**Background**

A start-up is building a 1.6 m teaching humanoid for colleges and needs its first heads in users' labs this year. The head must see in stereo, sense its own tilt and heading, and process images on board. It has a blank, blue, faceted face with crisp edges. The neck and its motion belong to the body.

**Goals**

- Ten heads a year.
- Two eyes 50 to 70 mm apart, each seeing at least 150° across, with both images taken at the same instant.
- The eyes' directions drift by no more than 0.5 mrad relative to each other during a 20 K warm-up.
- A light sign on each side of the head shows the robot's state.
- Students can open the back with one hand tool and lift it away without unplugging anything.
- Aim: €1,500 a head for parts and labour.

**Constraints**

- At most 230 mm high, 170 mm wide and 215 mm deep.
- At most 2.2 kg, for the neck's sake.
- 24 V supply, 16 W in normal use. The battery line ranges from 20 to 29 V and gives 1.5 A. The computer must be warned when it falls below 20 V, so that it can shut down.
- Used indoors, in rooms up to 30 °C.
- Must survive a 100 N push at brow height, from the front or from behind.
- The neck ends in a flange with a 25 mm spigot, four M4 screws on a 50 mm circle at 45° to the fore-and-aft line, and a 4 mm pin at the front of that circle. An eight-contact, size 2B push-pull plug, carrying power and Ethernet, comes up through the spigot.
- The maker is a small prototype workshop that prints and cuts parts. There is no budget for moulds or dies, and one technician assembles each head with hand tools.

**Design reasoning**

## What the brief fixes

1. **Eye alignment leads the layout.** Over a 61 mm eye spacing, 0.5 mrad is 0.03 mm (0.0005 × 61). So both cameras share one mount, and the face is not fixed to it.
2. **The push sets the neck joint.** 100 N at the brow, 185.5 mm up, puts 18.6 N m into the neck flange.
3. **Heat is modest but enclosed.** The computer takes 10 W, two cameras 1.6 W, the fan 0.9 W, the lights 1.2 W and conversion about 2 W. That makes 16 W.

## Keeping hands away from the cameras

4. **An inner frame carries everything; the shells only cover it.** A load-bearing shell would save a piece, but every push would then run through the cameras' own seats. The frame has a foot, an upright bulkhead and two cheeks. Cameras sit before the bulkhead, the computer behind it.
5. **The frame is sintered PA12.** Milled from aluminium, it would start as a block of roughly 130 × 96 × 184 mm, about 6 kg, mostly turned to chips; the cost aim rules that out. At this size ASA filament would warp. The walls are 6.5 mm, the foot 10 mm. Pin holes and slots are machined.
6. **The base plate is 10 mm aluminium 6061-T6.** Plastic threads would creep under the neck screws. With a push from behind, the frame tips about the plate's front edge, 61.6 mm from the rear M4 screws. Each carries 100 × 175.5 / (2 × 61.6) = 142 N. Washers 12 mm across spread this over the nylon.
7. **One printed ASA bracket holds both cameras and the sensor board.** Two separate mounts would follow every twist of the bulkhead. The bracket meets it at one 25 mm wide spine. Its ribs are 21 mm deep overall, which puts its neutral plane close to the camera boards, so the boards' smaller expansion hardly bends it. A 2 K difference from front to back would: 0.00009 × 2 × 61 / 21 = 0.5 mrad. Each M3 screw clamps a brass sleeve, so no preload rests on plastic that creeps.

## Eyes

8. **Bought USB cameras with 170° lenses.** A trigger wire makes them expose together. Each lens turns in an M12 × 0.5 holder and is locked by an 18 mm ring. A motor for focus would add cost for a setting made once.
9. **The face never touches a lens.** Each 17 mm lens head stands in a 19 mm eye hole. Behind it a foam washer of 18.5 mm bore leaves 0.25 mm round the 18 mm lock ring. Sintering tolerance can use that up; if they touch, the bore must be opened. Two 4 mm guide pins stand 20 mm out of the face, while the lenses reach 11.5 mm into it. The pins therefore engage about 8 mm before any glass is at risk.

## Facets that read as facets

10. **Both shells are sintered PA12, painted blue.** The eye band and the cheek meet at only about 7°; filament layer lines would hide that crease. A mould is out of the question at ten a year.
11. **The walls are 5 mm.** The mass limit allows it, and a 3 mm wall would bend 4.6 times as far under a thumb, (5/3)³.
12. **On each side the seam follows the creases from crown to jaw.** A straight cut would cross the facets. The rear shell hangs on four spigots, and shims picked at a trial fit close the seam to 0.4 mm.
13. **The light boards sit on the frame's cheeks.** Each has 24 LEDs that shine through holes in the shell into a translucent white ring. On the shell they would need leads, and the back could not come away freely.

## Computer, air and power

14. **A bought GPU computer stands upright behind the bulkhead, ports down.** Developing one for ten heads would break the cost aim. It sits on a tray that hooks onto the bulkhead, so the technician has both hands free for the screws.
15. **A 40 mm fan draws outside air through a duct.** Vents alone would leave the heat sink in its own warm air. At a third of the fan's free 11 m³/h, 16 W warms the air by about 13 K. The rotor needs 0.5 mN m at 6,000 rpm, or 0.3 W, from a 0.9 W motor on its own bearings. No other axis is powered.
16. **The duct ends in a foam collar on the shell.** A rigid joint would pass a knock on the skull to the processor.
17. **The power board is made for the job.** It holds a 2 A fuse, a blocking diode, a 5 V 5 A converter, the light switch and the low-battery warning. At 20 V the worst draw is 1.2 A. It stands on the foot, about 180 mm from the magnetometer.
18. **Plugs are held.** A comb with foam pads supports the USB and barrel plugs; a cap keys and holds the 40-pin plug.

## Leads

The neck leads rise through a clip above the socket: two for power and one of four cores for Ethernet. Camera leads run down the bulkhead through clips and back through its window. Sensor leads cross the bulkhead's top in a slotted guide.

## Making

- Face shell, rear shell, ear rings, frame: sintered PA12; the shells are painted, the rings left white.
- Base plate: laser cut, then drilled, tapped and reamed in one jig.
- Back plate, tray, camera bracket, plug keeper, plug cap, duct: ASA filament. Locating holes and slots are machined.
- Eye washers, plug pads, collar: laser-cut foam.
- Power, sensor and light boards: FR4, etched and populated.
- Bought: computer, fan, cameras, lenses, holders, lock rings, neck socket, plugs, pins, inserts and screws.

## Assembly and service

1. Set inserts and pins. Fit the neck socket to the frame's foot, then screw the frame to the base plate.
2. Fit the power board and light boards.
3. Build the computer, fan, duct and plug cap on the tray; hook it in and screw it from the front.
4. Build the cameras and sensor board on the bracket; fix it to the bulkhead.
5. Push the plugs home, set the plug keeper, close the frame with the back plate.
6. Power up, focus and lock the lenses.
7. Slide on the face and screw it from behind. Choose the shims, then fit the rear shell with four M3 screws.
8. Calibrate with the head closed.

For service, the rear shell comes off with one 2.5 mm key. Four more M3 screws, turned with the same key, free the back plate.

## Check against the brief

| Target | Verdict |
|---|---|
| 230 × 170 × 215 mm | Met: 208.5 high, 151 wide, about 193 deep |
| 2.2 kg | To be weighed; the mass budget is 2.0 kg |
| 24 V, 16 W | Not shown: 15.7 W with an estimated conversion loss. Measure it; above 16 W, the computer's power limit must come down |
| 1.5 A line, 20 to 29 V | Current met: 4.25 A × 5 V, plus losses, is 1.2 A at 20 V. Converter and supervisor must be rated for 29 V |
| Low-battery warning | Provided; threshold to be tested |
| Eye spacing | Met: 61 mm |
| 150° view across | To be tested across the camera's image: the lens is rated 170°, and the face's ridge, 1.6 mm ahead of the lens fronts and 30.5 mm aside, stays outside 150° |
| Simultaneous images | Trigger wire fitted; to be tested |
| Tilt and heading | Sensor board fitted; test heading with the fan on and off |
| 0.5 mrad drift | Open: measure the drift over a 20 K warm-up, and the bracket's front-to-back temperature difference; if the drift passes 0.5 mrad or the difference nears 2 K, the bracket must be aluminium |
| 100 N push | To be tested; base screw load worked out above, frame walls and spigots still to be |
| 30 °C room | To be tested |
| Light sign each side | Met for on, off and blinking; white only, and both sides switch together |
| Back opens with one tool, no cable | Met: four M3 screws, one key, no lead on the shell |
| Neck interface | Met: 25 mm bore, four M4 on 50 mm at 45°, 4 mm pin hole in front, eight-contact 2B socket |
| €1,500 | Not costed; parts and labour must be priced before release. Served by printing without tools, the bought computer and cameras, and flat cut parts |

Weak spots I accept, except the last two:

- The brow's ridge stands 10 mm ahead of the lenses and 38 mm above them, so it clips the upper edge of the view.
- The eye spacing grows by about 0.11 mm over 20 K (61 × 0.00009 × 20), which slightly shifts measured distances.
- The fan's magnet is about 80 mm from the magnetometer, hence calibration in the closed head.
- The inlet slots total about 490 mm², half the duct's bore, so they throttle the air. If the 30 °C test runs hot, they must be enlarged.
- A sudden loss of supply is not bridged; only a falling battery gives a warning. The buyer must say whether the power board needs a reserve for shutdown.

design.py (build123d, millimetres) builds the pieces and their assembly, and ends with product, the parts list, where each made piece names the folder of its shop programs. Its other words: bodies: what moves as one, the first standing still; joins: how the copies of a body hold; joints: a tree, each at 0 in the pose drawn; after: joints that move first; holds_by: the pair that keeps a setting, or hand, or load; flexible: thin and springy; cables: drawn only; order: each copy with the way it comes from, and how far; show: about six seconds of the product at work; comes_out: pulls right out; part_of: the larger machine; yearly: how many are made in a year; spec: the ratings, loads, sizes and flows of such a product; drives: what moves each axis. Part 1 of 2:

FILE: design.py
"""Head: a faceted mask and rear shell over a printed frame with stereo cameras, inertial sensors and a GPU computer."""
import functools
import math

from build123d import *


# ---- Skin: corners of the facets on the +x side. The neck's axis is z, and the face looks toward -y.
HEIGHT = 208.5
SWEEP = 9.5  # face and back fall away from their ridges by this angle
CROWN = (42.5, -86.5, HEIGHT)
BROW = (56.5, -95.5, 185.5)
EYE_TOP = (61.5, -87, 163)
CHEEK = (61.5, -85.5, 129.5)
JAW = (55, -68.5, 24.5)
CHIN = (45.5, -45, 0)
TEMPLE = (75.5, -32.5, 164)
SIDE_TAPER, SIDE_LEAN = 8, 5.3  # the ear panel closes in toward the back and toward the neck
HAIRLINE_YZ = (-63, 188.5)
SEAM_LEVELS = (153.5, 135.5, 29.5)  # where the creases of the corner strip meet the ear panel
SKULL_YZ = (52, 180)
NOTCH_YZ = (57.5, 99)  # upper end of the hollow crease behind the ear
JOWL_YZ = (-15, 31)  # its lower end
NAPE = (58.5, 55.5, 43.5)
OCCIPUT_YZ = (72, 123)
BACK_YZ = (78, 171)
TOP_SIDE = (51.5, 22, HEIGHT)
TOP_BACK_Y = 50
REAR_CORNER_Y = 72
HEEL_Y = 50  # rear edge of the underside
FAR = 500  # size of the blocks that are cut down

# ---- Shells
WALL = 5
SEAM_GAP = 0.4
PLAY = 0.3  # between printed faces that slide together
LIP, LIP_WALL, LIP_ROOT = 5, 2, 6
LEAD_IN = 0.4
EYE_X, EYE_Z, EYE_HOLE = 30.5, 147, 19
EYE_SEAT_Y, EYE_BOSS_D, EYE_BOSS_RIM = -87.5, 29, 2.5
EAR_YZ = (6.5, 119)
RING_D, RING_BORE, RING_PROUD, RING_SEAT, RING_EDGE = 58, 40, 2.2, 1, 1.4
RING_PLAY = 0.25
LIGHTS, LIGHT_CIRCLE, LIGHT_HOLE = 24, 49, 4.5  # under each ring
FACE_SCREWS = ((56, 160), (33, 45))  # x and z
FACE_BOSS, FACE_RIB = 10, 60
FACE_PIN, FACE_PIN_LEAD_IN = (4, 40), 1  # two guide pins enter the bulkhead 8 mm before the lenses enter the face
SHELL_SCREW_X, SHELL_SCREWS = 33, ((70, 146), (58, 70))  # y and z
SHELL_BOSS_D, SHELL_BOSS_FLOOR, SHELL_SCREW_HOLE = 14, 3, 3.6
SPIGOT_D, SPIGOT_L, SPIGOT_IN, SPIGOT_PLAY = 9, 7, 5, 0.25  # the rear shell hangs on four of them
SHIM = (7, 3.2, 1)  # on each spigot; its thickness is picked at a trial fit, so that the seam closes to SEAM_GAP
VENT, VENT_PITCH = 2.5, 4.5
INLET_SLOTS, INLET_D = 7, 36
OUTLET_SLOTS, OUTLET_Z, OUTLET_LONG = 13, 97, 36
LOW_OUTLET_Z, LOW_OUTLET_LONG = 37, 24  # behind the power board
RIBS, RIB_PITCH, RIB_T, RIB_H, RIB_START = 3, 26, 4, 8, -66  # under the crown

# ---- Base plate
BASE_T, BASE_PLAY, BASE_CORNER = 10, 0.6, 3
NECK_CIRCLE, NECK_THREAD, NECK_PILOT, NECK_PIN = 50, 4, 25, 4  # the neck's flange: four M4 and an H7 pin hole round an H7 pilot, through which its plug passes
FOOT_SCREWS, FOOT_DOWEL_XY, FOOT_THREAD = ((27, -24), (18.5, 29)), (26, -10.5), 4
DOWEL, DOWEL_PLAY = (3, 12), 0.1  # diameter and length
DOWEL_SLOT, DOWEL_SLOT_DEEP = 1, 12  # milled; deeper in, a slot is left wide and doesn't bear
DOWEL_TIGHT = 0.08  # the ridges beside its grooves, as driven in
CLEAR_M2, CLEAR_M25, CLEAR_M3, CLEAR_M4, HEAD_M3 = 2.2, 2.7, 3.4, 4.5, 6.5
INSERT_M2, INSERT_M25, INSERT_M3, INSERT_M4 = (2, 4), (2.5, 6), (3, 6), (4, 8)  # thread and length
INSERT_WALL, INSERT_SPARE = 0.5, 2
GRIP = 7  # plastic under the screws of face, back plate and plug keeper
FOOT_WASHER, CLIP_WASHER, LARGE_WASHER, CAP_WASHER = (12, 4.3, 1), (9, 4.3, 0.8), (9, 3.2, 0.8), (6, 2.7, 0.5)  # outside, bore and thickness
WASHER_WELL = 10  # round a large washer

# ---- Frame
FRAME_INSET, FRAME_WALL, FRAME_RIB, FRAME_BOSS_D, WINDOW_CORNER = 9, 6.5, 4, 10, 8
BULKHEAD_FRONT, BULKHEAD_BACK, BULKHEAD_TOP = -53, -41, 184
FOOT_T = 10
SIDE_END, SIDE_TOP = 43, 152
BACK_PLATE_LOW, BACK_PLATE_TOP, BACK_PLATE_TOP_W, BACK_PLATE_LIP, BACK_WINDOW = 52, 180, 64, 1.5, (58, 38)
BACK_SCREW_ZS, BACK_DOWEL_Z, BACK_BOSS_INSET, BACK_BOSS_L, BACK_BOSS_TAPER = (62, 142), 102, 13, 8, 6
CABLE_WINDOW, CABLE_WINDOW_Z = (44, 28), 47
EAR_WINDOW, HAND_WINDOW, HAND_WINDOW_YZ = 15, 28, (0, 68)
CLIP_Z, NECK_CLIP_YZ = 84, (-4, 50)
SOCKET_WALL, SOCKET_WELL = 6, 20  # the foot is counterbored from below, since the neck socket takes a panel of 8.5 at most
GUIDE_SIZE, GUIDE_Z, GUIDE_THROAT = (12, 10), 191, 1.6  # holds the sensor leads under the crown's ribs
TRAY_SIZE, TRAY_T, TRAY_WINDOW, TRAY_SCREWS = (100, 88), 8, (56, 40), (48, 72)
KEY_W, KEY_H, CLEAT_W = 30, 6, 20
KEEPER_H, KEEPER_YS, KEEPER_SLOT, KEEPER_WALL, KEEPER_CORNER = 8, (-28, -12), 7, 2, 5  # the comb under the computer's plugs
KEEPER_LEG_H, KEEPER_ADJUST = 12, 2  # it slides so far up and down its post, and is set against the plugs
PAD_T, PAD_SQUEEZE, PAD_CORNER, JACK_PAD_WEB = 4, 1.2, 0.8, 3  # foam between comb and plugs
POST_X, POST_END, POST_SIZE, POST_IN = 24, -31, (12, 7), 8  # its post on the bulkhead, which ends short of a foot screw

# ---- Cameras
LENS_Y = -95
LENS_D, LENS_HEAD, LENS_NECK_D, LENS_NECK, LENS_L = 17, 4.5, 14, 2, 18.5
GLASS_D, GLASS_SEAT, GLASS_EDGE, GLASS_SAG = 15, 1.5, 0.9, 0.9
PUPIL_D, PUPIL_STOP, PUPIL_DEEP = 5, 2, 1.5
MOUNT_D, MOUNT_PITCH = 12, 0.5  # S-mount, M12 x 0.5
LOCK_D, LOCK_T, LOCK_FLUTES = 18, 4, 24  # wider than the lens: fingers turn it with the face off, a thin tube key through the eye hole with it on
HOLDER_D, HOLDER_H, HOLDER_BASE, HOLDER_BASE_H, HOLDER_SCREWS, HOLDER_EAR = 14, 11, 17, 4.5, 20, 4.4
CAMERA_Y, CAMERA_SIDE, CAMERA_HOLES = -71.5, 32, 28
CAMERA_SOCKET_DROP = 15  # from the optical axis to the mouth of the lead's socket
SYNC_PIN = 5  # of the camera's five; the first four are its USB
WASHER_D, WASHER_BORE, WASHER_T = 24, 18.5, 4  # foam that lines the eye hole and stays clear of lock ring and bracket
PCB_T = 1.6

# ---- Camera bracket
BRACKET_FRONT, BRACKET_T, BRACKET_W, BRACKET_H = -80.5, 4, 99, 46
BRACKET_RIB, BRACKET_DEEP, SPINE_W, BOSS_D, HOLDER_PLAY, PLUG_WINDOW = 6, 21, 25, 7, 0.5, (15, 7.5)
BRACKET_SCREWS, BRACKET_DOWELS, BRACKET_DOWEL_RISE = 26, 14, 4  # the dowels stand off centre, so that it goes on one way only
SLEEVE, SLEEVE_GLUE = (6, 3.2, 10), 0.1  # outside, bore and length; each screw clamps a brass sleeve to its insert, so the plastic bears no preload
SENSOR_SIZE, SENSOR_Z, SENSOR_HOLES = (36, 20), 181, 29
SENSOR_HEADER = (0, -5.5)

# ---- Computer and cooling
CARRIER_SIZE, CARRIER_Z, CARRIER_LIFT = (100, 80), 138, 6
CARRIER_HOLES = [(x, y) for x in (-46, 40) for y in (-22, 36)]  # the carrier's 86 x 58 pattern
MODULE_SIZE, MODULE_Y, MODULE_LIFT, MODULE_T, MODULE_CHIP = (70, 45), 14, 5, 1.2, 1.5
SINK_SIZE, SINK_H, SINK_BASE, SINK_FINS, SINK_FIN, SINK_POST, SINK_THREAD = (59, 40), 17, 5, 15, 1.2, 7, 9
JACK_X, JACK_Z, VIDEO_X, USB_XS, USB_Z, LAN_X, LAN_Z = -42, 6.5, -26, (-7, 10.5), 3.8, 27.5, 6.5
PINS_XY, PINS_PITCH, PINS_ROWS = (46.5, 7), 2.54, 20
PINS_KEY, WIRED_ROWS = (1, 3.8), 9  # the plug's polarising rib, proud and wide; all its leads leave the first rows
CAP_LIFT, CAP_T, CAP_BAR, CAP_WALL = 12, 6, 8, 2  # the cap that keys and holds this plug
FAN_PINS_XY = (27, -15.5)
FAN_S, FAN_T, FAN_P, FAN_HOLE, FAN_BORE, FAN_HUB = 40, 10, 32, 3.5, 37.4, 21
FAN_BLADES, FAN_ARMS, FAN_ARM, FAN_WIRE = 7, 3, 2, 1.2
DUCT_D, DUCT_L, DUCT_WALL, DUCT_FLANGE, DUCT_GAP = 38, 56, 1.5, 3, 1
COLLAR_D, COLLAR_T, COLLAR_LAP, COLLAR_RIM = 48, 10, 3, 2  # foam on the rear shell, which slides over the duct's end: a knock doesn't reach the processor

# ---- Boards and connectors
POWER_SIZE, POWER_Y, POWER_LIFT, POWER_HOLES = (60, 40), 29, 8, (48, 18)
SUPPLY_HEADER, CONTROL_HEADER, OUTPUT_HEADER = (-15, -15), (-2, -15), (13.5, -15)
LIGHT_HEADER_X = 26
LIGHT_BOARD_D, LIGHT_BOARD_HOLES = 56, 32
BOARD_CORNER = 2
# Wire-to-board series: pitch, length beyond the end pins, width, height, the pins' offset, pin, hole, height with the plug
PH = (2, 1.95, 4.5, 6, 0.55, 0.5, 0.75, 8)
XH = (2.5, 2.45, 5.75, 7, 0.5, 0.64, 1, 9.8)
HEADER_WALL, HEADER_FLOOR, HEADER_TAIL = 0.6, 1.5, 3.4
# Push-pull neck socket, size 2B
SOCKET_D, SOCKET_FLATS, SOCKET_L, SOCKET_FLANGE, SOCKET_FLANGE_T, SOCKET_BORE = 15, 13.5, 20, 18, 1.8, 12
SOCKET_THREAD, SOCKET_WASHER = 11, (19.5, 15.1, 1.2)
SOCKET_PINS, SOCKET_PIN_CIRCLE, SOCKET_PIN, SOCKET_CUP, SOCKET_NUT, SOCKET_NUT_T = 8, 6.4, 0.9, 5, 17, 2.7
STANDOFF_AF, STANDOFF_STUD, STANDOFF_THREAD = 5, 6, 4.5
CLIP_D, NECK_CLIP_D, CLIP_W, CLIP_T, CLIP_BEND, CLIP_HOLE, CLIP_LEG = 4, 5, 10, 1.2, 1, 4.4, 8
CLIP_GRIP = 2 * CLIP_T + 0.2
USB_SHELL, USB_IN = (12, 4.5, 12), 9  # USB 2.0 series A: the plug's bare shell, and how far it goes in
USB_GRIP, USB_BOOT, LAN_GRIP, JACK_GRIP, PINS_GRIP = 28, 9, 18, 24, 14
PLUG_TIGHT = 0.03
POWER_WIRE, THIN_WIRE, SIGNAL_LEAD, POWER_LEAD, NETWORK_LEAD = 1.6, 1.2, 2, 3.5, 3.6
LEAD_BEND = 3.5  # radius, in diameters

UP, DOWN = (Align.CENTER, Align.CENTER, Align.MIN), (Align.CENTER, Align.CENTER, Align.MAX)
SIDES = (-1, 1)
X, Y, Z = Vector(1, 0, 0), Vector(0, 1, 0), Vector(0, 0, 1)


# ---- Facets
def facet(a, b, c):
    """The plane through three corners, facing outward."""
    a, b, c = Vector(a), Vector(b), Vector(c)
    normal = (b - a).cross(c - a)
    return Plane(origin=a, z_dir=normal if normal.dot(a - Z * HEIGHT / 2) > 0 else -normal)


def band(a, b):
    """A facet of the face or the back: it runs level from the edge a-b to the ridge."""
    return facet(a, b, Vector(a) - X + Y * math.copysign(math.tan(math.radians(SWEEP)), Vector(a).Y))


def on(plane, y, z):
    """The point of a facet at this depth and height."""
    return Vector(plane.z_dir.dot(plane.origin - Vector(0, y, z)) / plane.z_dir.X, y, z)


def meet(*planes):
    """The corner in which three planes meet."""
    a, b, c = (p.z_dir for p in planes)
    ways = (b.cross(c), c.cross(a), a.cross(b))
    return sum((w * p.z_dir.dot(p.origin) for w, p in zip(ways, planes)), Vector()) / a.dot(ways[0])


def level(z):
    return Plane.XY.offset(z)


def across(y):
    """The plane at depth y, facing forward, with the head's x and z as its axes."""
    return Plane.XZ.offset(-y)


def beside(plane, side, y, z, inset=0):
    """An upright frame on a side facet, or inset under it, on the left or right."""
    flip = lambda v: Vector(side * v.X, v.Y, v.Z)
    return Plane(origin=flip(on(plane, y, z) - plane.z_dir * inset), x_dir=Z.cross(flip(plane.z_dir)), z_dir=flip(plane.z_dir)).location


def facing(point, way):
    return Plane(origin=point, x_dir=X * (-1 if way.Y > 0 else 1), z_dir=way).location


def lifted(places, by):
    return [place * Pos(0, 0, by) for place in places]


SIDE = Plane(origin=TEMPLE, z_dir=(1, math.tan(math.radians(SIDE_TAPER)), -math.tan(math.radians(SIDE_LEAN))))
UPPER_CORNER = facet(BROW, EYE_TOP, TEMPLE)
HAIRLINE = on(UPPER_CORNER, *HAIRLINE_YZ)
SEAM_UPPER = meet(UPPER_CORNER, SIDE, level(SEAM_LEVELS[0]))
MID_CORNER = facet(EYE_TOP, CHEEK, SEAM_UPPER)
SEAM_MID = meet(MID_CORNER, SIDE, level(SEAM_LEVELS[1]))
LOWER_CORNER = facet(CHEEK, JAW, SEAM_MID)
SEAM_LOW = meet(LOWER_CORNER, SIDE, level(SEAM_LEVELS[2]))
SKULL, NOTCH = on(SIDE, *SKULL_YZ), on(SIDE, *NOTCH_YZ)
LOWER_SIDE = facet(on(SIDE, *JOWL_YZ), NOTCH, NAPE)
OCCIPUT = on(LOWER_SIDE, *OCCIPUT_YZ)
REAR_CORNER = facet(SKULL, NOTCH, OCCIPUT)
BACK = on(REAR_CORNER, *BACK_YZ)
UNDER_SIDE = facet(CHIN, SEAM_LOW, NAPE)
UPPER_SIDE = facet(HAIRLINE, TEMPLE, SKULL)
TOP_BACK = on(UPPER_SIDE, TOP_BACK_Y, HEIGHT)
BACK_CROWN = band(BACK, TOP_BACK)
CHIN_BAND, CHIN_CORNER = band(JAW, CHIN), facet(JAW, CHIN, SEAM_LOW)
HEEL_BAND = band(NAPE, on(UNDER_SIDE, HEEL_Y, 0))
FACETS = [
    level(HEIGHT), band(CROWN, BROW), band(CHEEK, JAW), CHIN_BAND,  # top, crown, cheek and chin
    facet(CROWN, BROW, HAIRLINE), UPPER_CORNER, MID_CORNER, LOWER_CORNER, CHIN_CORNER,  # the corner strip
    facet(CROWN, HAIRLINE, TOP_SIDE), UPPER_SIDE, UNDER_SIDE,  # above and below the ear panel
    facet(SKULL, meet(REAR_CORNER, BACK_CROWN, across(REAR_CORNER_Y)), TOP_BACK),
    BACK_CROWN, band(BACK, OCCIPUT), band(OCCIPUT, NAPE), HEEL_BAND,  # the back
]
HOLLOW_CREASES = [(band(BROW, EYE_TOP), band(EYE_TOP, CHEEK)), (SIDE, LOWER_SIDE), (REAR_CORNER, LOWER_SIDE)]
FRAME_FACETS = [SIDE, UPPER_SIDE, UNDER_SIDE, MID_CORNER, LOWER_CORNER, CHIN_CORNER, CHIN_BAND, level(BULKHEAD_TOP + FRAME_INSET)]
SEAM = [(Vector(p).Y, Vector(p).Z) for p in (CROWN, HAIRLINE, TEMPLE, SEAM_UPPER, SEAM_MID, SEAM_LOW)]

# ---- Places
EARS = [beside(SIDE, s, *EAR_YZ) for s in SIDES]
LIGHT_BOARDS = [beside(SIDE, s, *EAR_YZ, FRAME_INSET) for s in SIDES]
LIGHT_HOLES = [Pos(0, s * LIGHT_BOARD_HOLES / 2) for s in SIDES]
LIGHT_SEATS = [board * hole for board in LIGHT_BOARDS for hole in LIGHT_HOLES]
LIGHT_HEADERS = [board * Rot(0, 180, 0) for board in LIGHT_BOARDS]
FACE_SEATS = [facing((s * x, BULKHEAD_FRONT, z), Y) for x, z in FACE_SCREWS for s in SIDES]
FACE_PINS = [facing((s * FACE_SCREWS[0][0], BULKHEAD_FRONT, EYE_Z), Y) for s in SIDES]
SHELL_SEATS = [facing((s * SHELL_SCREW_X, y, z), Y) for y, z in SHELL_SCREWS for s in SIDES]
SPIGOTS = lifted(SHELL_SEATS, -SHIM[2])
side_ends = lambda z: [facing((s * on(SIDE.offset(-BACK_BOSS_INSET), SIDE_END - BACK_BOSS_L / 2, z).X, SIDE_END, z), Y) for s in SIDES]
BACK_SEATS, BACK_DOWELS = [seat for z in BACK_SCREW_ZS for seat in side_ends(z)], side_ends(BACK_DOWEL_Z)
NECK_SEATS = [spot * Rot(180, 0, 0) for spot in PolarLocations(NECK_CIRCLE / 2, 4, 45)]
NECK_PIN_SEAT = Pos(0, -NECK_CIRCLE / 2) * Rot(180, 0, 0)
FOOT_TOP = BASE_T + FOOT_T
FOOT_SEATS = [Pos(s * x, y, BASE_T) for x, y in FOOT_SCREWS for s in SIDES]
FOOT_DOWELS = [Pos(s * FOOT_DOWEL_XY[0], FOOT_DOWEL_XY[1], BASE_T) for s in SIDES]
SOCKET = Pos(0, 0, FOOT_TOP - SOCKET_WALL)
SPINE_SEATS = [facing((0, BULKHEAD_FRONT, EYE_Z + s * BRACKET_SCREWS / 2), -Y) for s in SIDES]
SPINE_DOWELS = [facing((s * BRACKET_DOWELS / 2, BULKHEAD_FRONT, EYE_Z + BRACKET_DOWEL_RISE), -Y) for s in SIDES]
CAMERAS = [facing((s * EYE_X, CAMERA_Y, EYE_Z), -Y) for s in SIDES]
LENSES = [facing((s * EYE_X, LENS_Y, EYE_Z), -Y) for s in SIDES]
EYE_SEATS = [facing((s * EYE_X, EYE_SEAT_Y, EYE_Z), Y) for s in SIDES]
CAMERA_SEATS = [camera * hole * Rot(0, 180, 0) for camera in CAMERAS for hole in GridLocations(CAMERA_HOLES, CAMERA_HOLES, 2, 2)]
HOLDER_SEATS = [camera * Pos(s * HOLDER_SCREWS / 2, 0) * Rot(0, 180, 0) for camera in CAMERAS for s in SIDES]
CAMERA_SOCKET = Pos(0, PH[3] - CAMERA_SOCKET_DROP, -PCB_T - PH[2] / 2) * Rot(90, 0, 0)
CAMERA_PLUGS = [camera * CAMERA_SOCKET * Pos(0, -PH[4]) for camera in CAMERAS]
SENSOR_BOARD = facing((0, CAMERA_Y, SENSOR_Z), Y)
SENSOR_SEATS = [SENSOR_BOARD * Pos(s * SENSOR_HOLES / 2, 0) for s in SIDES]
CLIPS = [facing((s * EYE_X, BULKHEAD_FRONT, CLIP_Z), -Y) * Rot(0, 0, 90 + s * 90) for s in SIDES]
NECK_CLIP = facing((0, *NECK_CLIP_YZ), Y)
NECK_CLIP_SEAT = NECK_CLIP * Pos(NECK_CLIP_D / 2 + CLIP_LEG, 0)
CLIP_SEATS = [clip * Pos(CLIP_D / 2 + CLIP_LEG, 0) for clip in CLIPS] + [NECK_CLIP_SEAT]
TRAY = facing((0, BULKHEAD_BACK, CARRIER_Z), Y)
TRAY_HOLES = [hole * Rot(0, 180, 0) for hole in GridLocations(*TRAY_SCREWS, 2, 2)]
TRAY_SEATS = [TRAY * hole for hole in TRAY_HOLES]
CARRIER = TRAY * Pos(0, 0, TRAY_T + CARRIER_LIFT)
CARRIER_SEATS = [TRAY * Pos(x, y, TRAY_T) for x, y in CARRIER_HOLES]
MODULE = CARRIER * Pos(0, MODULE_Y, PCB_T + MODULE_LIFT)
SINK = MODULE * Pos(0, 0, MODULE_T + MODULE_CHIP)
FAN = SINK * Pos(0, 0, SINK_H)
DUCT = FAN * Pos(0, 0, FAN_T)
COLLAR = DUCT * Pos(0, 0, DUCT_L - COLLAR_LAP)
port = lambda x, z: Pos(x, -CARRIER_SIZE[1] / 2, PCB_T + z) * Rot(90, 0, 0)
JACK_PORT, LAN_PORT, USB_PORTS = port(JACK_X, JACK_Z), port(LAN_X, LAN_Z), [port(x, USB_Z) for x in USB_XS]
USB_PLUGS = lifted([CARRIER * usb for usb in USB_PORTS], USB_SHELL[2] - USB_IN)
USB_SPACING = USB_XS[1] - USB_XS[0]
USB_PAD = Pos((USB_PLUGS[0].position + USB_PLUGS[1].position) / 2 - Z * (USB_GRIP - USB_BOOT + PAD_T - PAD_SQUEEZE))
JACK_PAD = Pos((CARRIER * JACK_PORT).position - Z * (JACK_GRIP + PAD_T - PAD_SQUEEZE))
KEEPER_TOP = USB_PAD.position.Z
KEEPER_SEAT = facing((POST_X, POST_END, KEEPER_TOP - KEEPER_H + KEEPER_LEG_H / 2), Y)
PINS_PORT = Pos(*PINS_XY, PCB_T + PINS_PITCH)
PINS = {n: Vector((n % 2 - 0.5) * PINS_PITCH, ((n - 1) // 2 - (PINS_ROWS - 1) / 2) * PINS_PITCH) for n in range(1, 2 * PINS_ROWS + 1)}
CAP_HOLES = CARRIER_HOLES[2:]  # the two beside the pin header
CAP_FEET = [CARRIER * Pos(x, y, PCB_T) for x, y in CAP_HOLES]
CAP = CARRIER * Pos(0, 0, PCB_T + CAP_WASHER[2] + CAP_LIFT)
CAP_SEATS = [CAP * Pos(x, y, CAP_T) for x, y in CAP_HOLES]
FAN_PORT = Pos(*FAN_PINS_XY, PCB_T)
POWER_BOARD = Pos(0, POWER_Y, FOOT_TOP + POWER_LIFT)
POWER_SEATS = [Pos(0, POWER_Y, FOOT_TOP) * hole for hole in GridLocations(*POWER_HOLES, 2, 2)]
SUPPLY, CONTROL, OUTPUT = (POWER_BOARD * Pos(*xy, PCB_T) for xy in (SUPPLY_HEADER, CONTROL_HEADER, OUTPUT_HEADER))
LIGHT_OUTLETS = [Pos(s * LIGHT_HEADER_X, 0) * Rot(0, 0, -s * 90) for s in SIDES]
LIGHT_OUTPUTS = [POWER_BOARD * Pos(0, 0, PCB_T) * outlet for outlet in LIGHT_OUTLETS]
SENSOR_OUTPUT = SENSOR_BOARD * Pos(*SENSOR_HEADER, PCB_T)


# ---- Bodies and features that several pieces share
def faceted(facets, inset, floor, creases=()):
    """A block on the level floor, cut by these facets moved in by inset, and mirrored."""
    with BuildPart() as block:
        with Locations((0, 0, floor)):
            Box(FAR / 2, FAR, FAR / 2, align=(Align.MIN, Align.CENTER, Align.MIN))
        for plane in facets:
            split(bisect_by=plane.offset(-inset), keep=Keep.BOTTOM)
        for crease in creases:
            with BuildPart(mode=Mode.SUBTRACT):
                Box(FAR, FAR, FAR)
                for plane in crease:
                    split(bisect_by=plane.offset(-inset), keep=Keep.TOP)
        mirror(about=Plane.YZ)
    return block.part


@functools.cache
def skin(inset=0, floor=0):
    """The solid head, or what lies inset under its surface."""
    return faceted(FACETS, inset, floor, HOLLOW_CREASES)


def side_cut(outline):
    """All that lies within an outline (y, z) when seen from the side."""
    with BuildPart() as prism:
        with BuildSketch(Plane.YZ):
            with BuildLine():
                Polyline(outline, close=True)
            make_face()
        extrude(amount=FAR / 2, both=True)
    return prism.part


def before_seam(shift=0):
    """All that lies in front of the seam, when that is moved back by shift."""
    line = [(SEAM[0][0], FAR), *SEAM, (SEAM[-1][0], -FAR)]
    return side_cut([(y + shift, z) for y, z in line] + [(-FAR, -FAR), (-FAR, FAR)])


def bore(d, deep, lead_in=LEAD_IN):
    """A flat-bottomed hole below z = 0, with a chamfer at its mouth."""
    with BuildPart() as hole:
        Cylinder(d / 2, deep, align=DOWN)
        Cone(d / 2, d / 2 + lead_in, lead_in, align=DOWN)
    return hole.part


def insert_hole(size):
    return bore(size[0] + 2 * INSERT_WALL, size[1] + INSERT_SPARE)


def screw_hole(grip, through, d=CLEAR_M3):
    """Clearance for an M3 screw above z = 0, counterbored down to its grip."""
    with BuildPart() as hole:
        Cylinder(d / 2, grip, align=UP)
        with Locations((0, 0, grip)):
            Cylinder(HEAD_M3 / 2, through - grip, align=UP)
    return hole.part


def dowel_hole(pin=DOWEL):
    """Takes the grooved half of a pin."""
    return bore(pin[0], sum(pin) / 2)


def locating_holes(places, deep, pin=DOWEL, lead_in=LEAD_IN):
    """A drilled hole and a milled slot that slide over a pair of pins, however their distance grows with warmth."""
    hole, slot = places
    wide = pin[0] + DOWEL_PLAY
    with BuildPart() as holes:
        with Locations(hole * Rot(180, 0, 0)):
            add(bore(wide, deep, lead_in))
        with BuildSketch(slot):
            SlotCenterToCenter(DOWEL_SLOT, wide + 2 * lead_in)
        extrude(amount=lead_in, taper=45)
        with BuildSketch(slot):
            SlotCenterToCenter(DOWEL_SLOT, wide)
        extrude(amount=deep)
        if deep > DOWEL_SLOT_DEEP:
            with BuildSketch(slot * Pos(0, 0, DOWEL_SLOT_DEEP)):
                SlotCenterToCenter(DOWEL_SLOT, wide + 2 * PLAY)
            extrude(amount=deep - DOWEL_SLOT_DEEP)
    return holes.part


def tray_keys(play):
    """The computer's tray drops over a tapered key at its foot and behind an undercut cleat in its window."""
    sill = TRAY_WINDOW[1] / 2
    with BuildPart() as keys:
        with BuildSketch():
            with Locations((0, -TRAY_SIZE[1] / 2)):
                Trapezoid(KEY_W + 2 * play, KEY_H, 60, align=(Align.CENTER, Align.MIN))
        extrude(amount=TRAY_T)
        with BuildSketch(Plane.YZ):
            Polygon((sill - KEY_H, 0), (sill + play, 0), (sill + play + TRAY_T, TRAY_T), (sill - KEY_H, TRAY_T), align=None)
        extrude(amount=CLEAT_W / 2 + 2 * play, both=True)
    return keys.part


def pin_row(series, count):
    return GridLocations(series[0], 0, count, 1)


def make_face_shell():
    with BuildPart() as room:
        add(skin(WALL, WALL))
        add(before_seam(-LIP_ROOT), mode=Mode.INTERSECT)
        add(skin(WALL + PLAY + LIP_WALL, WALL))
    with BuildPart() as bosses:
        for x, z in FACE_SCREWS:  # the upper bosses reach down to the guide pins
            top, foot, tip = z + FACE_BOSS / 2, min(z, EYE_Z) - FACE_BOSS / 2, BULKHEAD_FRONT - FACE_RIB
            with BuildSketch(Plane.YZ.offset(x), Plane.YZ.offset(-x)):
                Polygon((BULKHEAD_FRONT, foot), (BULKHEAD_FRONT, top), (tip, top), (tip, foot - FACE_RIB), align=None)
            extrude(amount=FACE_BOSS / 2, both=True)
        with Locations(*lifted(EYE_SEATS, EYE_BOSS_RIM)):
            Cone(EYE_BOSS_D / 2 + WALL, EYE_BOSS_D / 2, WALL, align=DOWN)
        add(skin(WALL / 2), mode=Mode.INTERSECT)
    with BuildPart() as lip:
        add(skin(WALL + PLAY))
        add(before_seam(LIP), mode=Mode.INTERSECT)
    with BuildPart() as face:
        add(skin())
        add(before_seam(), mode=Mode.INTERSECT)
        add(lip.part)
        add(room.part, mode=Mode.SUBTRACT)
        add(bosses.part)
        with Locations(*EYE_SEATS):
            add(bore(EYE_HOLE, 2 * WALL), mode=Mode.SUBTRACT)
            Cylinder(WASHER_D / 2 + PLAY, WASHER_T, align=UP, mode=Mode.SUBTRACT)
        with Locations(*FACE_SEATS):
            add(insert_hole(INSERT_M3), mode=Mode.SUBTRACT)
        with Locations(*FACE_PINS):
            add(dowel_hole(FACE_PIN), mode=Mode.SUBTRACT)
    return face.part


def make_rear_shell():
    mouths = lifted(SPIGOTS, -SPIGOT_IN)
    with BuildPart() as bosses:
        with Locations((0, RIB_START, HEIGHT - WALL - RIB_H)), GridLocations(RIB_PITCH, 0, RIBS, 1):
            Box(RIB_T, FAR, RIB_H + WALL, align=(Align.CENTER, Align.MIN, Align.MIN))
        with Locations(*mouths):
            Cone(SHELL_BOSS_D / 2, SHELL_BOSS_D / 2 + WALL, 4 * WALL, align=UP)
        with Locations(COLLAR * Pos(0, 0, COLLAR_T - COLLAR_RIM)):  # the collar's seat, wider inside than the duct
            Cylinder(COLLAR_D / 2 + PLAY + COLLAR_RIM, 4 * WALL, align=UP)
            Cylinder(DUCT_D / 2 + DUCT_GAP, 4 * WALL, align=UP, mode=Mode.SUBTRACT)
            add(bore(COLLAR_D + 2 * PLAY, COLLAR_RIM), rotation=(180, 0, 0), mode=Mode.SUBTRACT)
        add(skin(WALL / 2), mode=Mode.INTERSECT)
    with BuildPart() as shell:
        add(skin())
        add(before_seam(SEAM_GAP), mode=Mode.SUBTRACT)
        add(skin(WALL, -1), mode=Mode.SUBTRACT)  # open below, for the base plate
        add(bosses.part)
        with Locations(*SHELL_SEATS):
            add(screw_hole(SHELL_BOSS_FLOOR, 3 * WALL, SHELL_SCREW_HOLE), mode=Mode.SUBTRACT)
        with Locations(*[mouth * Rot(180, 0, 0) for mouth in mouths]):
            add(bore(SPIGOT_D + 2 * SPIGOT_PLAY, SPIGOT_IN + SHIM[2], 2 * LEAD_IN), mode=Mode.SUBTRACT)
        with BuildSketch(*EARS):  # seats of the rings
            Circle(RING_D / 2 + RING_PLAY)
            Circle(RING_BORE / 2 - RING_PLAY, mode=Mode.SUBTRACT)
        extrude(amount=-RING_SEAT, mode=Mode.SUBTRACT)
        with BuildSketch(*EARS):  # a window for each LED
            with PolarLocations(LIGHT_CIRCLE / 2, LIGHTS, 180 / LIGHTS):
                Circle(LIGHT_HOLE / 2)
        extrude(amount=-WALL - 1, mode=Mode.SUBTRACT)
        with BuildSketch(across(0)):  # air comes in before the duct and leaves lower down, two fifths of it over the power board
            for slot in GridLocations(VENT_PITCH, 0, INLET_SLOTS, 1):
                with Locations((slot.position.X, DUCT.position.Z)):
                    SlotOverall(round(math.sqrt(INLET_D**2 - 4 * slot.position.X**2)) - VENT, VENT, rotation=90)
            for z, long in ((OUTLET_Z, OUTLET_LONG), (LOW_OUTLET_Z, LOW_OUTLET_LONG)):
                with Locations((0, z)), GridLocations(VENT_PITCH, 0, OUTLET_SLOTS, 1):
                    SlotOverall(long, VENT, rotation=90)
        extrude(amount=-FAR / 2, mode=Mode.SUBTRACT)
    return shell.part


def make_ear_ring():
    with BuildPart() as ring:
        with BuildSketch():
            Circle(RING_D / 2)
            Circle(RING_BORE / 2, mode=Mode.SUBTRACT)
        extrude(amount=RING_SEAT + RING_PROUD)
        fillet(ring.edges().group_by(Axis.Z)[-1], RING_EDGE)
        chamfer(ring.edges().group_by(Axis.Z)[0], LEAD_IN)
    return ring.part


def make_eye_washer():
    with BuildPart() as washer:
        with BuildSketch():
            Circle(WASHER_D / 2)
            Circle(WASHER_BORE / 2, mode=Mode.SUBTRACT)
        extrude(amount=WASHER_T)
    return washer.part


def base_outline():
    """Fills the opening under the shells."""
    side, heel = (plane.offset(-WALL - BASE_PLAY) for plane in (UNDER_SIDE, HEEL_BAND))
    front, rear, ridge = (meet(a, b, level(0)) for a, b in ((side, across(SEAM_LOW.Y + LIP + BASE_PLAY)), (side, heel), (heel, Plane.YZ)))
    with BuildSketch() as outline:
        Polygon(*[(s * corner.X, corner.Y) for s, corner in ((1, front), (1, rear), (1, ridge), (-1, rear), (-1, front))], align=None)
        fillet(outline.vertices(), BASE_CORNER)
    return outline.sketch


def make_base_plate():
    with BuildPart() as base:
        extrude(base_outline(), BASE_T)
        with Locations(Pos(0, 0, BASE_T)):
            Hole(NECK_PILOT / 2)
        for seats, d in ((NECK_SEATS, NECK_THREAD), ([NECK_PIN_SEAT], NECK_PIN), (FOOT_SEATS, FOOT_THREAD), (FOOT_DOWELS, DOWEL[0])):
            with Locations(*seats):
                Hole(d / 2)
        for seats, d in (([Rot(180, 0, 0)], NECK_PILOT), ([NECK_PIN_SEAT], NECK_PIN), (FOOT_DOWELS, DOWEL[0])):
            with Locations(*seats):
                add(bore(d, BASE_T), mode=Mode.SUBTRACT)
    return base.part


def front_view(places):
    return [(place.position.X, place.position.Z) for place in places]


def make_frame():
    bulkhead, web = BULKHEAD_BACK - BULKHEAD_FRONT, BULKHEAD_FRONT + FRAME_WALL
    outline = [(BULKHEAD_FRONT, BASE_T), (SIDE_END, BASE_T), (SIDE_END, SIDE_TOP), (BULKHEAD_BACK, SIDE_TOP), (BULKHEAD_BACK, BULKHEAD_TOP), (BULKHEAD_FRONT, BULKHEAD_TOP)]
    with BuildPart() as room:
        add(faceted(FRAME_FACETS, FRAME_INSET + FRAME_WALL, FOOT_TOP))
        split(bisect_by=across(web), keep=Keep.BOTTOM)
        with BuildSketch(across(web)):  # ribs and bosses on the bulkhead's back
            with GridLocations(TRAY_SCREWS[0], 0, 2, 1):
                Rectangle(FRAME_RIB, FAR)
            with Locations(*[(0, z) for z in (CABLE_WINDOW_Z, CABLE_WINDOW_Z + (CABLE_WINDOW[1] + FRAME_RIB) / 2, EYE_Z)]):
                Rectangle(FAR, FRAME_RIB)
            with Locations((0, CARRIER_Z)), GridLocations(0, TRAY_SCREWS[1], 1, 2):
                Rectangle(FAR, FRAME_RIB)
            with Locations((0, EYE_Z)):
                Rectangle(SPINE_W, TRAY_SCREWS[1] + 2 * (CARRIER_Z - EYE_Z))
            with Locations((0, CARRIER_Z - TRAY_SIZE[1] / 2)):
                Rectangle(TRAY_SCREWS[0], KEY_H, align=(Align.CENTER, Align.MIN))
            with Locations(*front_view(FACE_SEATS + TRAY_SEATS + CLIP_SEATS[:2])):
                Circle((FRAME_BOSS_D + 1) / 2)
        extrude(amount=web - BULKHEAD_BACK, mode=Mode.SUBTRACT)
    with BuildPart() as frame:
        add(faceted(FRAME_FACETS, FRAME_INSET, BASE_T))
        add(side_cut(outline), mode=Mode.INTERSECT)
        add(room.part, mode=Mode.SUBTRACT)
        with Locations(TRAY):
            add(tray_keys(0))
        with Locations(*FACE_PINS):  # long bearings for the face's guide pins
            Cylinder(FRAME_BOSS_D / 2, FACE_PIN[1] / 2, align=UP)
        with Locations(*BACK_SEATS, *BACK_DOWELS):  # the cheeks swell round their inserts and dowels
            Cylinder(FRAME_BOSS_D / 2, BACK_BOSS_L, align=DOWN)
            with Locations((0, 0, -BACK_BOSS_L)):
                Cone(LEAD_IN, FRAME_BOSS_D / 2, BACK_BOSS_TAPER, align=DOWN)
        with Locations(KEEPER_SEAT):
            Box(*POST_SIZE, POST_END - web, align=DOWN)
        chamfer(frame.faces().filter_by(Plane.XZ).sort_by_distance(KEEPER_SEAT.position)[0].edges(), LEAD_IN)
        x, y, z = NECK_CLIP_SEAT.position
        low, high, knee = z - CLIP_W / 2, z + CLIP_W / 2, y - CLIP_W
        with BuildSketch(Plane.YZ.offset(x)):  # a strut, leaning at 45 degrees, carries the clip for the neck's leads
            Polygon((knee - high + FOOT_TOP, FOOT_TOP), (knee - low + FOOT_TOP, FOOT_TOP), (knee, low), (y, low), (y, high), (knee, high), align=None)
        extrude(amount=FRAME_BOSS_D / 2, both=True)
        with BuildSketch(across(BULKHEAD_BACK)):  # the sensor leads are pressed in through the guide's throat
            with Locations((0, BULKHEAD_TOP + GUIDE_SIZE[1] / 2)):
                Rectangle(*GUIDE_SIZE)
                Rectangle(GUIDE_THROAT, GUIDE_SIZE[1], mode=Mode.SUBTRACT)
            with Locations((0, GUIDE_Z + SIGNAL_LEAD / 2 + PLAY)):
                RectangleRounded(2 * (SIGNAL_LEAD + PLAY), GUIDE_SIZE[1], SIGNAL_LEAD / 2, align=(Align.CENTER, Align.MAX), mode=Mode.SUBTRACT)
        extrude(amount=bulkhead)
        with BuildSketch(level(BASE_T)):  # the neck socket's flats keep it from turning
            Circle(SOCKET_D / 2 + PLAY / 2)
            Rectangle(2 * SOCKET_D, SOCKET_FLATS + PLAY, mode=Mode.INTERSECT)
        extrude(amount=FOOT_T, mode=Mode.SUBTRACT)
        with Locations(Pos(0, 0, BASE_T) * Rot(180, 0, 0)):
            add(bore(SOCKET_WELL, FOOT_T - SOCKET_WALL), mode=Mode.SUBTRACT)
        with BuildSketch(across(BULKHEAD_BACK)):
            with Locations((0, CABLE_WINDOW_Z)):
                RectangleRounded(*CABLE_WINDOW, WINDOW_CORNER)
        extrude(amount=bulkhead, mode=Mode.SUBTRACT)
        for yz, size in ((EAR_YZ, EAR_WINDOW), (HAND_WINDOW_YZ, HAND_WINDOW)):  # windows for the ear lights' plugs and for fingers
            with BuildSketch(*[beside(SIDE, s, *yz) for s in SIDES]):
                RectangleRounded(size, size, 2, rotation=45)
            extrude(amount=-FRAME_INSET - FRAME_WALL - 2, mode=Mode.SUBTRACT)
        with Locations(*FOOT_SEATS):
            Cylinder(CLEAR_M4 / 2, FOOT_T, align=UP, mode=Mode.SUBTRACT)
        with Locations(*FACE_SEATS):
            add(screw_hole(GRIP, bulkhead), mode=Mode.SUBTRACT)
        with Locations(*TRAY_SEATS):
            Cylinder(CLEAR_M3 / 2, bulkhead, align=UP, mode=Mode.SUBTRACT)
        for seats, size in (([*SPINE_SEATS, *BACK_SEATS, KEEPER_SEAT], INSERT_M3), (POWER_SEATS, INSERT_M25), (CLIP_SEATS, INSERT_M4)):
            with Locations(*seats):
                add(insert_hole(size), mode=Mode.SUBTRACT)
        with Locations(*LIGHT_SEATS):  # the holes for the ear lights' inserts run through the cheeks
            add(bore(INSERT_M2[0] + 2 * INSERT_WALL, FRAME_WALL + INSERT_SPARE), mode=Mode.SUBTRACT)
        add(locating_holes(FOOT_DOWELS, FOOT_T), mode=Mode.SUBTRACT)
        add(locating_holes(FACE_PINS, FACE_PIN[1] / 2, FACE_PIN, FACE_PIN_LEAD_IN), mode=Mode.SUBTRACT)
        with Locations(*SPINE_DOWELS, *BACK_DOWELS):
            add(dowel_hole(), mode=Mode.SUBTRACT)
    return frame.part


def make_back_plate():
    edge = [(on(SIDE.offset(-FRAME_INSET), SIDE_END, z).X + BACK_PLATE_LIP, z) for z in (BACK_PLATE_LOW, SIDE_TOP)] + [(BACK_PLATE_TOP_W / 2, BACK_PLATE_TOP)]
    with BuildPart() as plate:
        with BuildSketch(across(SIDE_END)):
            outline = Polygon(*edge, *[(-x, z) for x, z in reversed(edge)], align=None)
            fillet(outline.vertices(), WINDOW_CORNER / 2)
            with Locations((0, OUTLET_Z)):
                RectangleRounded(*BACK_WINDOW, WINDOW_CORNER, mode=Mode.SUBTRACT)
        extrude(amount=-GRIP)
        with Locations(*lifted(SPIGOTS[:2], -SPIGOT_L)):  # posts reach out to the back of the skull
            Cone(SHELL_BOSS_D / 2 + 1, SPIGOT_D / 2 + 1, SHELL_SCREWS[0][0] - SHELL_SCREWS[1][0], align=DOWN)
        with Locations(*SPIGOTS):
            Cone(SPIGOT_D / 2, SPIGOT_D / 2 - 2 * LEAD_IN, 2 * LEAD_IN, align=DOWN)
            with Locations((0, 0, -2 * LEAD_IN)):
                Cylinder(SPIGOT_D / 2, SPIGOT_L, align=DOWN)
            add(insert_hole(INSERT_M3), mode=Mode.SUBTRACT)
        with Locations(facing((0, SIDE_END, DUCT.position.Z), -Y)):  # the duct passes freely, so that it can't lever the heat sink
            add(bore(DUCT_D + 2 * DUCT_GAP, GRIP, 1), mode=Mode.SUBTRACT)
        with Locations(*BACK_SEATS):
            Cylinder(CLEAR_M3 / 2, GRIP, align=UP, mode=Mode.SUBTRACT)
        add(locating_holes(BACK_DOWELS, GRIP), mode=Mode.SUBTRACT)
    return plate.part


def make_computer_tray():
    with BuildPart() as tray:
        with BuildSketch():
            RectangleRounded(*TRAY_SIZE, 3)
            RectangleRounded(*TRAY_WINDOW, WINDOW_CORNER, mode=Mode.SUBTRACT)
        extrude(amount=TRAY_T)
        chamfer(tray.faces().sort_by(Axis.Z)[0].edges(), LEAD_IN)
        with BuildSketch(level(TRAY_T)):  # pockets leave a rim, a rib round the window and the bosses
            Rectangle(TRAY_SIZE[0] - 2 * FRAME_RIB, TRAY_SIZE[1] - 2 * FRAME_RIB)
            RectangleRounded(TRAY_WINDOW[0] + 2 * FRAME_RIB, TRAY_WINDOW[1] + 2 * FRAME_RIB, WINDOW_CORNER + FRAME_RIB, mode=Mode.SUBTRACT)
            Rectangle(KEY_W + 2 * FRAME_RIB, TRAY_SIZE[1], mode=Mode.SUBTRACT)
            with GridLocations(*TRAY_SCREWS, 2, 2):
                Rectangle(FRAME_BOSS_D, FRAME_BOSS_D, mode=Mode.SUBTRACT)
            with Locations(*CARRIER_HOLES):
                Circle(FRAME_BOSS_D / 2, mode=Mode.SUBTRACT)
        extrude(amount=-TRAY_T / 2, mode=Mode.SUBTRACT)
        add(tray_keys(PLAY), mode=Mode.SUBTRACT)
        with Locations(*TRAY_HOLES):
            add(insert_hole(INSERT_M3), mode=Mode.SUBTRACT)
        with Locations(*[(x, y, TRAY_T) for x, y in CARRIER_HOLES]):
            add(insert_hole(INSERT_M25), mode=Mode.SUBTRACT)
    return tray.part

def make_camera_bracket():
    front, back = across(BRACKET_FRONT), across(BRACKET_FRONT + BRACKET_T)
    boss = CAMERA_Y - BRACKET_FRONT - BRACKET_T
    with BuildPart() as bracket:
        with BuildSketch(front):
            with Locations((0, EYE_Z)):
                RectangleRounded(BRACKET_W, BRACKET_H, BOSS_D / 2)
            with Locations((0, SENSOR_Z - SENSOR_SIZE[1] / 2)):  # tongue for the sensor board
                RectangleRounded(SENSOR_SIZE[0] + 2, 1.5 * SENSOR_SIZE[1], BOSS_D / 2)
        extrude(amount=-BRACKET_T)
        with BuildSketch(back):  # ribs so deep that the boards lie on the neutral plane, where warming doesn't turn the two axes
            with Locations((0, EYE_Z)), GridLocations(0, BRACKET_H - BRACKET_RIB, 1, 2):
                Rectangle(BRACKET_W - BOSS_D, BRACKET_RIB)
        extrude(amount=BRACKET_T - BRACKET_DEEP)
        with BuildSketch(level(EYE_Z)):  # each camera's plug passes through the lower one
            with Locations(*[(plug.position.X, plug.position.Y - PH[4]) for plug in CAMERA_PLUGS]):
                RectangleRounded(*PLUG_WINDOW, BOARD_CORNER)
        extrude(amount=-BRACKET_H, mode=Mode.SUBTRACT)
        with BuildSketch(back):  # one spine to the bulkhead, so that little of the frame's strain reaches them
            with Locations((0, EYE_Z)):
                Rectangle(SPINE_W, BRACKET_H)
        extrude(amount=BRACKET_FRONT + BRACKET_T - BULKHEAD_FRONT)
        with Locations(*CAMERA_SEATS, *SENSOR_SEATS):
            Cylinder(BOSS_D / 2, boss, align=DOWN)
            add(insert_hole(INSERT_M2), mode=Mode.SUBTRACT)
        with Locations(*[facing((s * EYE_X, BRACKET_FRONT + BRACKET_T, EYE_Z), Y) for s in SIDES]):
            add(bore(HOLDER_D + 2 * HOLDER_PLAY, BRACKET_T), mode=Mode.SUBTRACT)
        with Locations(*SPINE_SEATS):
            add(bore(SLEEVE[0] + SLEEVE_GLUE, SLEEVE[2]), rotation=(180, 0, 0), mode=Mode.SUBTRACT)
        with Locations(*lifted(SPINE_SEATS, BULKHEAD_FRONT - BRACKET_FRONT)):  # the washers sit level with the sleeves' ends
            add(bore(WASHER_WELL, BULKHEAD_FRONT - BRACKET_FRONT - SLEEVE[2]), mode=Mode.SUBTRACT)
        add(locating_holes(SPINE_DOWELS, GRIP), mode=Mode.SUBTRACT)
    return bracket.part


def plug_slots(count, wide):
    """Open toward the front, so that they slide round the leads of a row of plugs."""
    with BuildSketch() as slots:
        with Locations((0, -KEEPER_SLOT)), GridLocations(USB_SPACING, 0, count, 1):
            SlotCenterToCenter(2 * KEEPER_SLOT, wide, rotation=90)
    return slots.sketch


def make_plug_keeper():
    """A comb that presses its pads under the barrel plug and the two USB plugs, so that they can't shake out."""
    (front, back), reach = KEEPER_YS, KEEPER_SLOT / 2 + KEEPER_WALL
    first, last = USB_PLUGS[-1].position.X - reach, JACK_PAD.position.X + reach
    with BuildPart() as keeper:
        with BuildSketch(level(KEEPER_TOP)) as outline:
            with Locations((first, front)):
                Rectangle(last - first, back - front, align=(Align.MIN, Align.MIN))
            chamfer(outline.vertices().group_by(Axis.Y)[-1], KEEPER_CORNER)
        extrude(amount=-KEEPER_H)
        with Locations(KEEPER_SEAT):  # the leg, whose cheeks slide along the post, with a well for its washer
            with Locations((0, 0, -POST_IN)):
                Box(POST_SIZE[0] + 2 * (PLAY + KEEPER_WALL), KEEPER_LEG_H, back - POST_END + POST_IN, align=UP)
            Box(POST_SIZE[0] + 2 * PLAY, KEEPER_LEG_H, POST_IN, align=DOWN, mode=Mode.SUBTRACT)
            with Locations((0, 0, GRIP)):
                Box(WASHER_WELL, KEEPER_LEG_H, back - POST_END, align=UP, mode=Mode.SUBTRACT)
        chamfer(keeper.edges().filter_by(Axis.Z).group_by(Axis.Y)[0].sort_by_distance(KEEPER_SEAT.position)[:2], LEAD_IN)
        with BuildSketch(KEEPER_SEAT):
            SlotCenterToCenter(2 * KEEPER_ADJUST, CLEAR_M3, rotation=90)
        extrude(amount=GRIP, mode=Mode.SUBTRACT)
        with Locations(JACK_PAD):  # a step down, for the longer barrel plug
            Box(2 * reach, 2 * (back - front), KEEPER_H, align=UP, mode=Mode.SUBTRACT)
        for pad, slots in ((USB_PAD, plug_slots(len(USB_XS), KEEPER_SLOT)), (JACK_PAD, plug_slots(1, POWER_LEAD + 2 * PLAY))):
            with BuildSketch(pad):
                add(slots)
            extrude(amount=-KEEPER_H, mode=Mode.SUBTRACT)
    return keeper.part


def plug_pad(count, slot, web):
    deep = slot + 2 * web
    with BuildPart() as pad:
        with BuildSketch():
            RectangleRounded((count - 1) * USB_SPACING + deep, deep, PAD_CORNER)
            add(plug_slots(count, slot), mode=Mode.SUBTRACT)
        extrude(amount=PAD_T)
    return pad.part


def make_usb_pad():
    return plug_pad(len(USB_XS), KEEPER_SLOT, KEEPER_WALL)


def make_jack_pad():
    return plug_pad(1, POWER_LEAD, JACK_PAD_WEB)


def make_plug_cap():
    """Holds the 40-pin plug down. It goes on only if the plug is the right way round and on the right pins; the leads enter its window from the side."""
    wide, long = 2 * (PINS_PITCH + PLAY), PINS_ROWS * PINS_PITCH + 2 * PLAY
    pocket = PINS_PITCH + PINS_GRIP + PLAY - CAP_WASHER[2] - CAP_LIFT
    with BuildPart() as cap:
        with BuildSketch():
            SlotCenterPoint((Vector(CAP_HOLES[0]) + Vector(CAP_HOLES[1])) / 2, CAP_HOLES[1], CAP_BAR)
            with Locations(PINS_XY):
                RectangleRounded(wide + 2 * CAP_WALL, long + 2 * CAP_WALL, CAP_WALL)
                with Locations((-wide / 2, -long / 2)):
                    Rectangle(2 * wide, WIRED_ROWS * PINS_PITCH + PLAY, align=(Align.MIN, Align.MIN), mode=Mode.SUBTRACT)
                with Locations((0, -long / 2)):  # the stop at this end stays clear of the frame's cheek
                    Rectangle(wide, 2 * CAP_WALL, align=(Align.MIN, Align.MAX), mode=Mode.SUBTRACT)
            with Locations(*CAP_HOLES):
                Circle(CLEAR_M25 / 2, mode=Mode.SUBTRACT)
        extrude(amount=CAP_T)
        with Locations(PINS_XY):
            Box(wide, long, pocket, align=UP, mode=Mode.SUBTRACT)
            Box(wide / 2 + PINS_KEY[0], PINS_KEY[1] + 2 * PLAY, pocket, align=(Align.MAX, Align.CENTER, Align.MIN), mode=Mode.SUBTRACT)
        with BuildSketch(Pos(PINS_XY)):
            Rectangle(wide + 2 * LEAD_IN, long + 2 * LEAD_IN)
        extrude(amount=LEAD_IN, taper=45, mode=Mode.SUBTRACT)
    return cap.part


def make_air_duct():
    with BuildPart() as duct:
        with BuildSketch():
            RectangleRounded(FAN_S, FAN_S, (FAN_S - FAN_P) / 2)
            with GridLocations(FAN_P, FAN_P, 2, 2):
                Circle(CLEAR_M3 / 2, mode=Mode.SUBTRACT)
        extrude(amount=DUCT_FLANGE)
        Cylinder(DUCT_D / 2, DUCT_L, align=UP)
        chamfer(duct.edges().group_by(Axis.Z)[-1], DUCT_WALL / 2)  # leads into the collar
        Cylinder(DUCT_D / 2 - DUCT_WALL, DUCT_L, align=UP, mode=Mode.SUBTRACT)
    return duct.part


def make_duct_collar():
    with BuildPart() as collar:
        with BuildSketch():
            Circle(COLLAR_D / 2)
            Circle(DUCT_D / 2, mode=Mode.SUBTRACT)
        extrude(amount=COLLAR_T)
    return collar.part


# ---- Circuit boards, bare
def make_power_board():
    with BuildPart() as board:
        with BuildSketch():
            RectangleRounded(*POWER_SIZE, BOARD_CORNER)
            with GridLocations(*POWER_HOLES, 2, 2):
                Circle(CLEAR_M25 / 2, mode=Mode.SUBTRACT)
            for spots, series, count in (([SUPPLY_HEADER], XH, 2), ([OUTPUT_HEADER], XH, 4), ([CONTROL_HEADER], PH, 4), (LIGHT_OUTLETS, PH, 2)):
                with Locations(*spots), pin_row(series, count):
                    Circle(series[6] / 2, mode=Mode.SUBTRACT)
        extrude(amount=PCB_T)
    return board.part


def make_sensor_board():
    with BuildPart() as board:
        with BuildSketch():
            RectangleRounded(*SENSOR_SIZE, BOARD_CORNER)
            with GridLocations(SENSOR_HOLES, 0, 2, 1):
                Circle(CLEAR_M2 / 2, mode=Mode.SUBTRACT)
            with Locations(SENSOR_HEADER), pin_row(PH, 4):
                Circle(PH[6] / 2, mode=Mode.SUBTRACT)
        extrude(amount=PCB_T)
    return board.part


def make_light_board():
    with BuildPart() as board:
        with BuildSketch():
            Circle(LIGHT_BOARD_D / 2)
            with Locations(*LIGHT_HOLES):
                Circle(CLEAR_M2 / 2, mode=Mode.SUBTRACT)
            with pin_row(PH, 2):
                Circle(PH[6] / 2, mode=Mode.SUBTRACT)
        extrude(amount=PCB_T)
    return board.part


# ---- Bought: cameras
def make_lens():
    with BuildPart() as lens:
        Cylinder(LENS_D / 2, LENS_HEAD, align=DOWN)
        chamfer(lens.edges().filter_by(GeomType.CIRCLE), 0.3)
        Cylinder(LENS_NECK_D / 2, LENS_HEAD + LENS_NECK, align=DOWN)
        Cylinder(MOUNT_D / 2, LENS_L, align=DOWN)
        chamfer(lens.edges().group_by(Axis.Z)[0], LEAD_IN)
        Cylinder(GLASS_D / 2, GLASS_SEAT, align=DOWN, mode=Mode.SUBTRACT)
        with Locations((0, 0, -GLASS_SEAT)):
            Cone(PUPIL_STOP / 2, PUPIL_D / 2, PUPIL_DEEP, align=DOWN, mode=Mode.SUBTRACT)
        Cylinder(PUPIL_STOP / 2, LENS_L, align=DOWN, mode=Mode.SUBTRACT)
    return lens.part


def make_lens_glass():
    r, edge = GLASS_D / 2, GLASS_EDGE - GLASS_SEAT
    with BuildPart() as glass:
        with BuildSketch(Plane.XZ):
            with BuildLine():
                Polyline((0, edge + GLASS_SAG), (0, -GLASS_SEAT), (r, -GLASS_SEAT), (r, edge))
                TangentArc((0, edge + GLASS_SAG), (r, edge), tangent=(1, 0))
            make_face()
        revolve()
    return glass.part


def make_lock_ring():
    with BuildPart() as ring:
        with BuildSketch():
            Circle(LOCK_D / 2)
            Circle(MOUNT_D / 2, mode=Mode.SUBTRACT)
            with PolarLocations(LOCK_D / 2, LOCK_FLUTES):
                Circle(0.6, mode=Mode.SUBTRACT)
        extrude(amount=LOCK_T)
    return ring.part


def make_lens_holder():
    with BuildPart() as holder:
        with BuildSketch():
            RectangleRounded(HOLDER_BASE, HOLDER_BASE, 1)
            SlotCenterToCenter(HOLDER_SCREWS, HOLDER_EAR)
            with GridLocations(HOLDER_SCREWS, 0, 2, 1):
                Circle(INSERT_M2[0] / 2, mode=Mode.SUBTRACT)
        extrude(amount=HOLDER_BASE_H)
        Cylinder(HOLDER_D / 2, HOLDER_H, align=UP)
        Cylinder(MOUNT_D / 2, HOLDER_H, align=UP, mode=Mode.SUBTRACT)
        Box(HOLDER_D, HOLDER_D, HOLDER_BASE_H - 1, align=UP, mode=Mode.SUBTRACT)  # room for the image sensor
    return holder.part


def make_camera_board():
    with BuildPart() as board:
        with BuildSketch():
            RectangleRounded(CAMERA_SIDE, CAMERA_SIDE, BOARD_CORNER)
            with GridLocations(CAMERA_HOLES, CAMERA_HOLES, 2, 2):
                Circle(CLEAR_M2 / 2, mode=Mode.SUBTRACT)
            with GridLocations(HOLDER_SCREWS, 0, 2, 1):
                Circle(CLEAR_M2 / 2, mode=Mode.SUBTRACT)
        extrude(amount=-PCB_T)
        Box(9, 8, 1, align=UP)  # image sensor
        with Locations((0, 3, -PCB_T)):
            Box(9, 9, 1, align=DOWN)  # USB bridge
        with Locations(CAMERA_SOCKET * Pos(0, -PH[4])):
            add(shroud(PH, 5))
    return board.part


# ---- Bought: computer and fan
def make_carrier_board():
    front = -CARRIER_SIZE[1] / 2
    with BuildPart() as carrier:
        with BuildSketch():
            RectangleRounded(*CARRIER_SIZE, 3)
            with Locations(*CARRIER_HOLES):
                Circle(CLEAR_M25 / 2, mode=Mode.SUBTRACT)
        extrude(amount=PCB_T)
        for x, size in ((JACK_X, (9, 14, 11)), (VIDEO_X, (17, 17, 18)), *((x, (14.5, 17, 15.5)) for x in USB_XS), (LAN_X, (16, 21, 13.5))):
            with Locations((x, front, PCB_T)):
                Box(*size, align=(Align.CENTER, Align.MIN, Align.MIN))
        with Locations(JACK_PORT):
            Cylinder(5.5 / 2, 10, align=DOWN, mode=Mode.SUBTRACT)  # barrel jack, 5.5 x 2.1
        with Locations(*USB_PORTS, *[usb * Pos(0, 8) for usb in USB_PORTS]):
            Box(*USB_SHELL[:2], USB_IN, align=DOWN, mode=Mode.SUBTRACT)  # USB type A
        with Locations(LAN_PORT):
            Box(11.7, 8, 14, align=DOWN, mode=Mode.SUBTRACT)  # RJ45
        with Locations(port(VIDEO_X, 4.5), port(VIDEO_X, 13)):
            Box(14, 4.6, 9, align=DOWN, mode=Mode.SUBTRACT)  # display ports
        with Locations((0, MODULE_Y - MODULE_SIZE[1] / 2, PCB_T)):  # the module's edge socket and its two posts
            Box(MODULE_SIZE[0] + 3, 6, MODULE_LIFT, align=UP)
            with Locations((0, MODULE_SIZE[1] - 3)), GridLocations(MODULE_SIZE[0] - 6, 0, 2, 1):
                Cylinder(2.5, MODULE_LIFT, align=UP)
        with Locations((*PINS_XY, PCB_T)):  # the usual 40-pin header, with pin 1 toward the ports
            Box(2 * PINS_PITCH, PINS_ROWS * PINS_PITCH, PINS_PITCH, align=UP)
            with Locations(*PINS.values()):
                Box(XH[5], XH[5], PINS_PITCH + 6, align=UP)
        with Locations(FAN_PORT):
            add(shroud(PH, 2))
    return carrier.part


def make_gpu_module():
    with BuildPart() as module:
        Box(*MODULE_SIZE, MODULE_T, align=UP)
        with Locations((0, 0, MODULE_T)):
            Box(18, 18, MODULE_CHIP, align=UP)  # processor
            with GridLocations(38, 0, 2, 1):
                Box(10, 15, MODULE_CHIP, align=UP)  # memory
    return module.part


def make_heat_sink():
    with BuildPart() as sink:
        Box(*SINK_SIZE, SINK_BASE, align=UP)
        with GridLocations((SINK_SIZE[0] - SINK_FIN) / (SINK_FINS - 1), 0, SINK_FINS, 1):
            Box(SINK_FIN, SINK_SIZE[1], SINK_H, align=UP)
        with GridLocations(FAN_P, FAN_P, 2, 2):
            Box(SINK_POST + 2, SINK_POST, SINK_H, align=UP)
            with Locations((0, 0, SINK_H)):
                Cylinder(INSERT_M3[0] / 2, SINK_THREAD, align=DOWN, mode=Mode.SUBTRACT)
    return sink.part
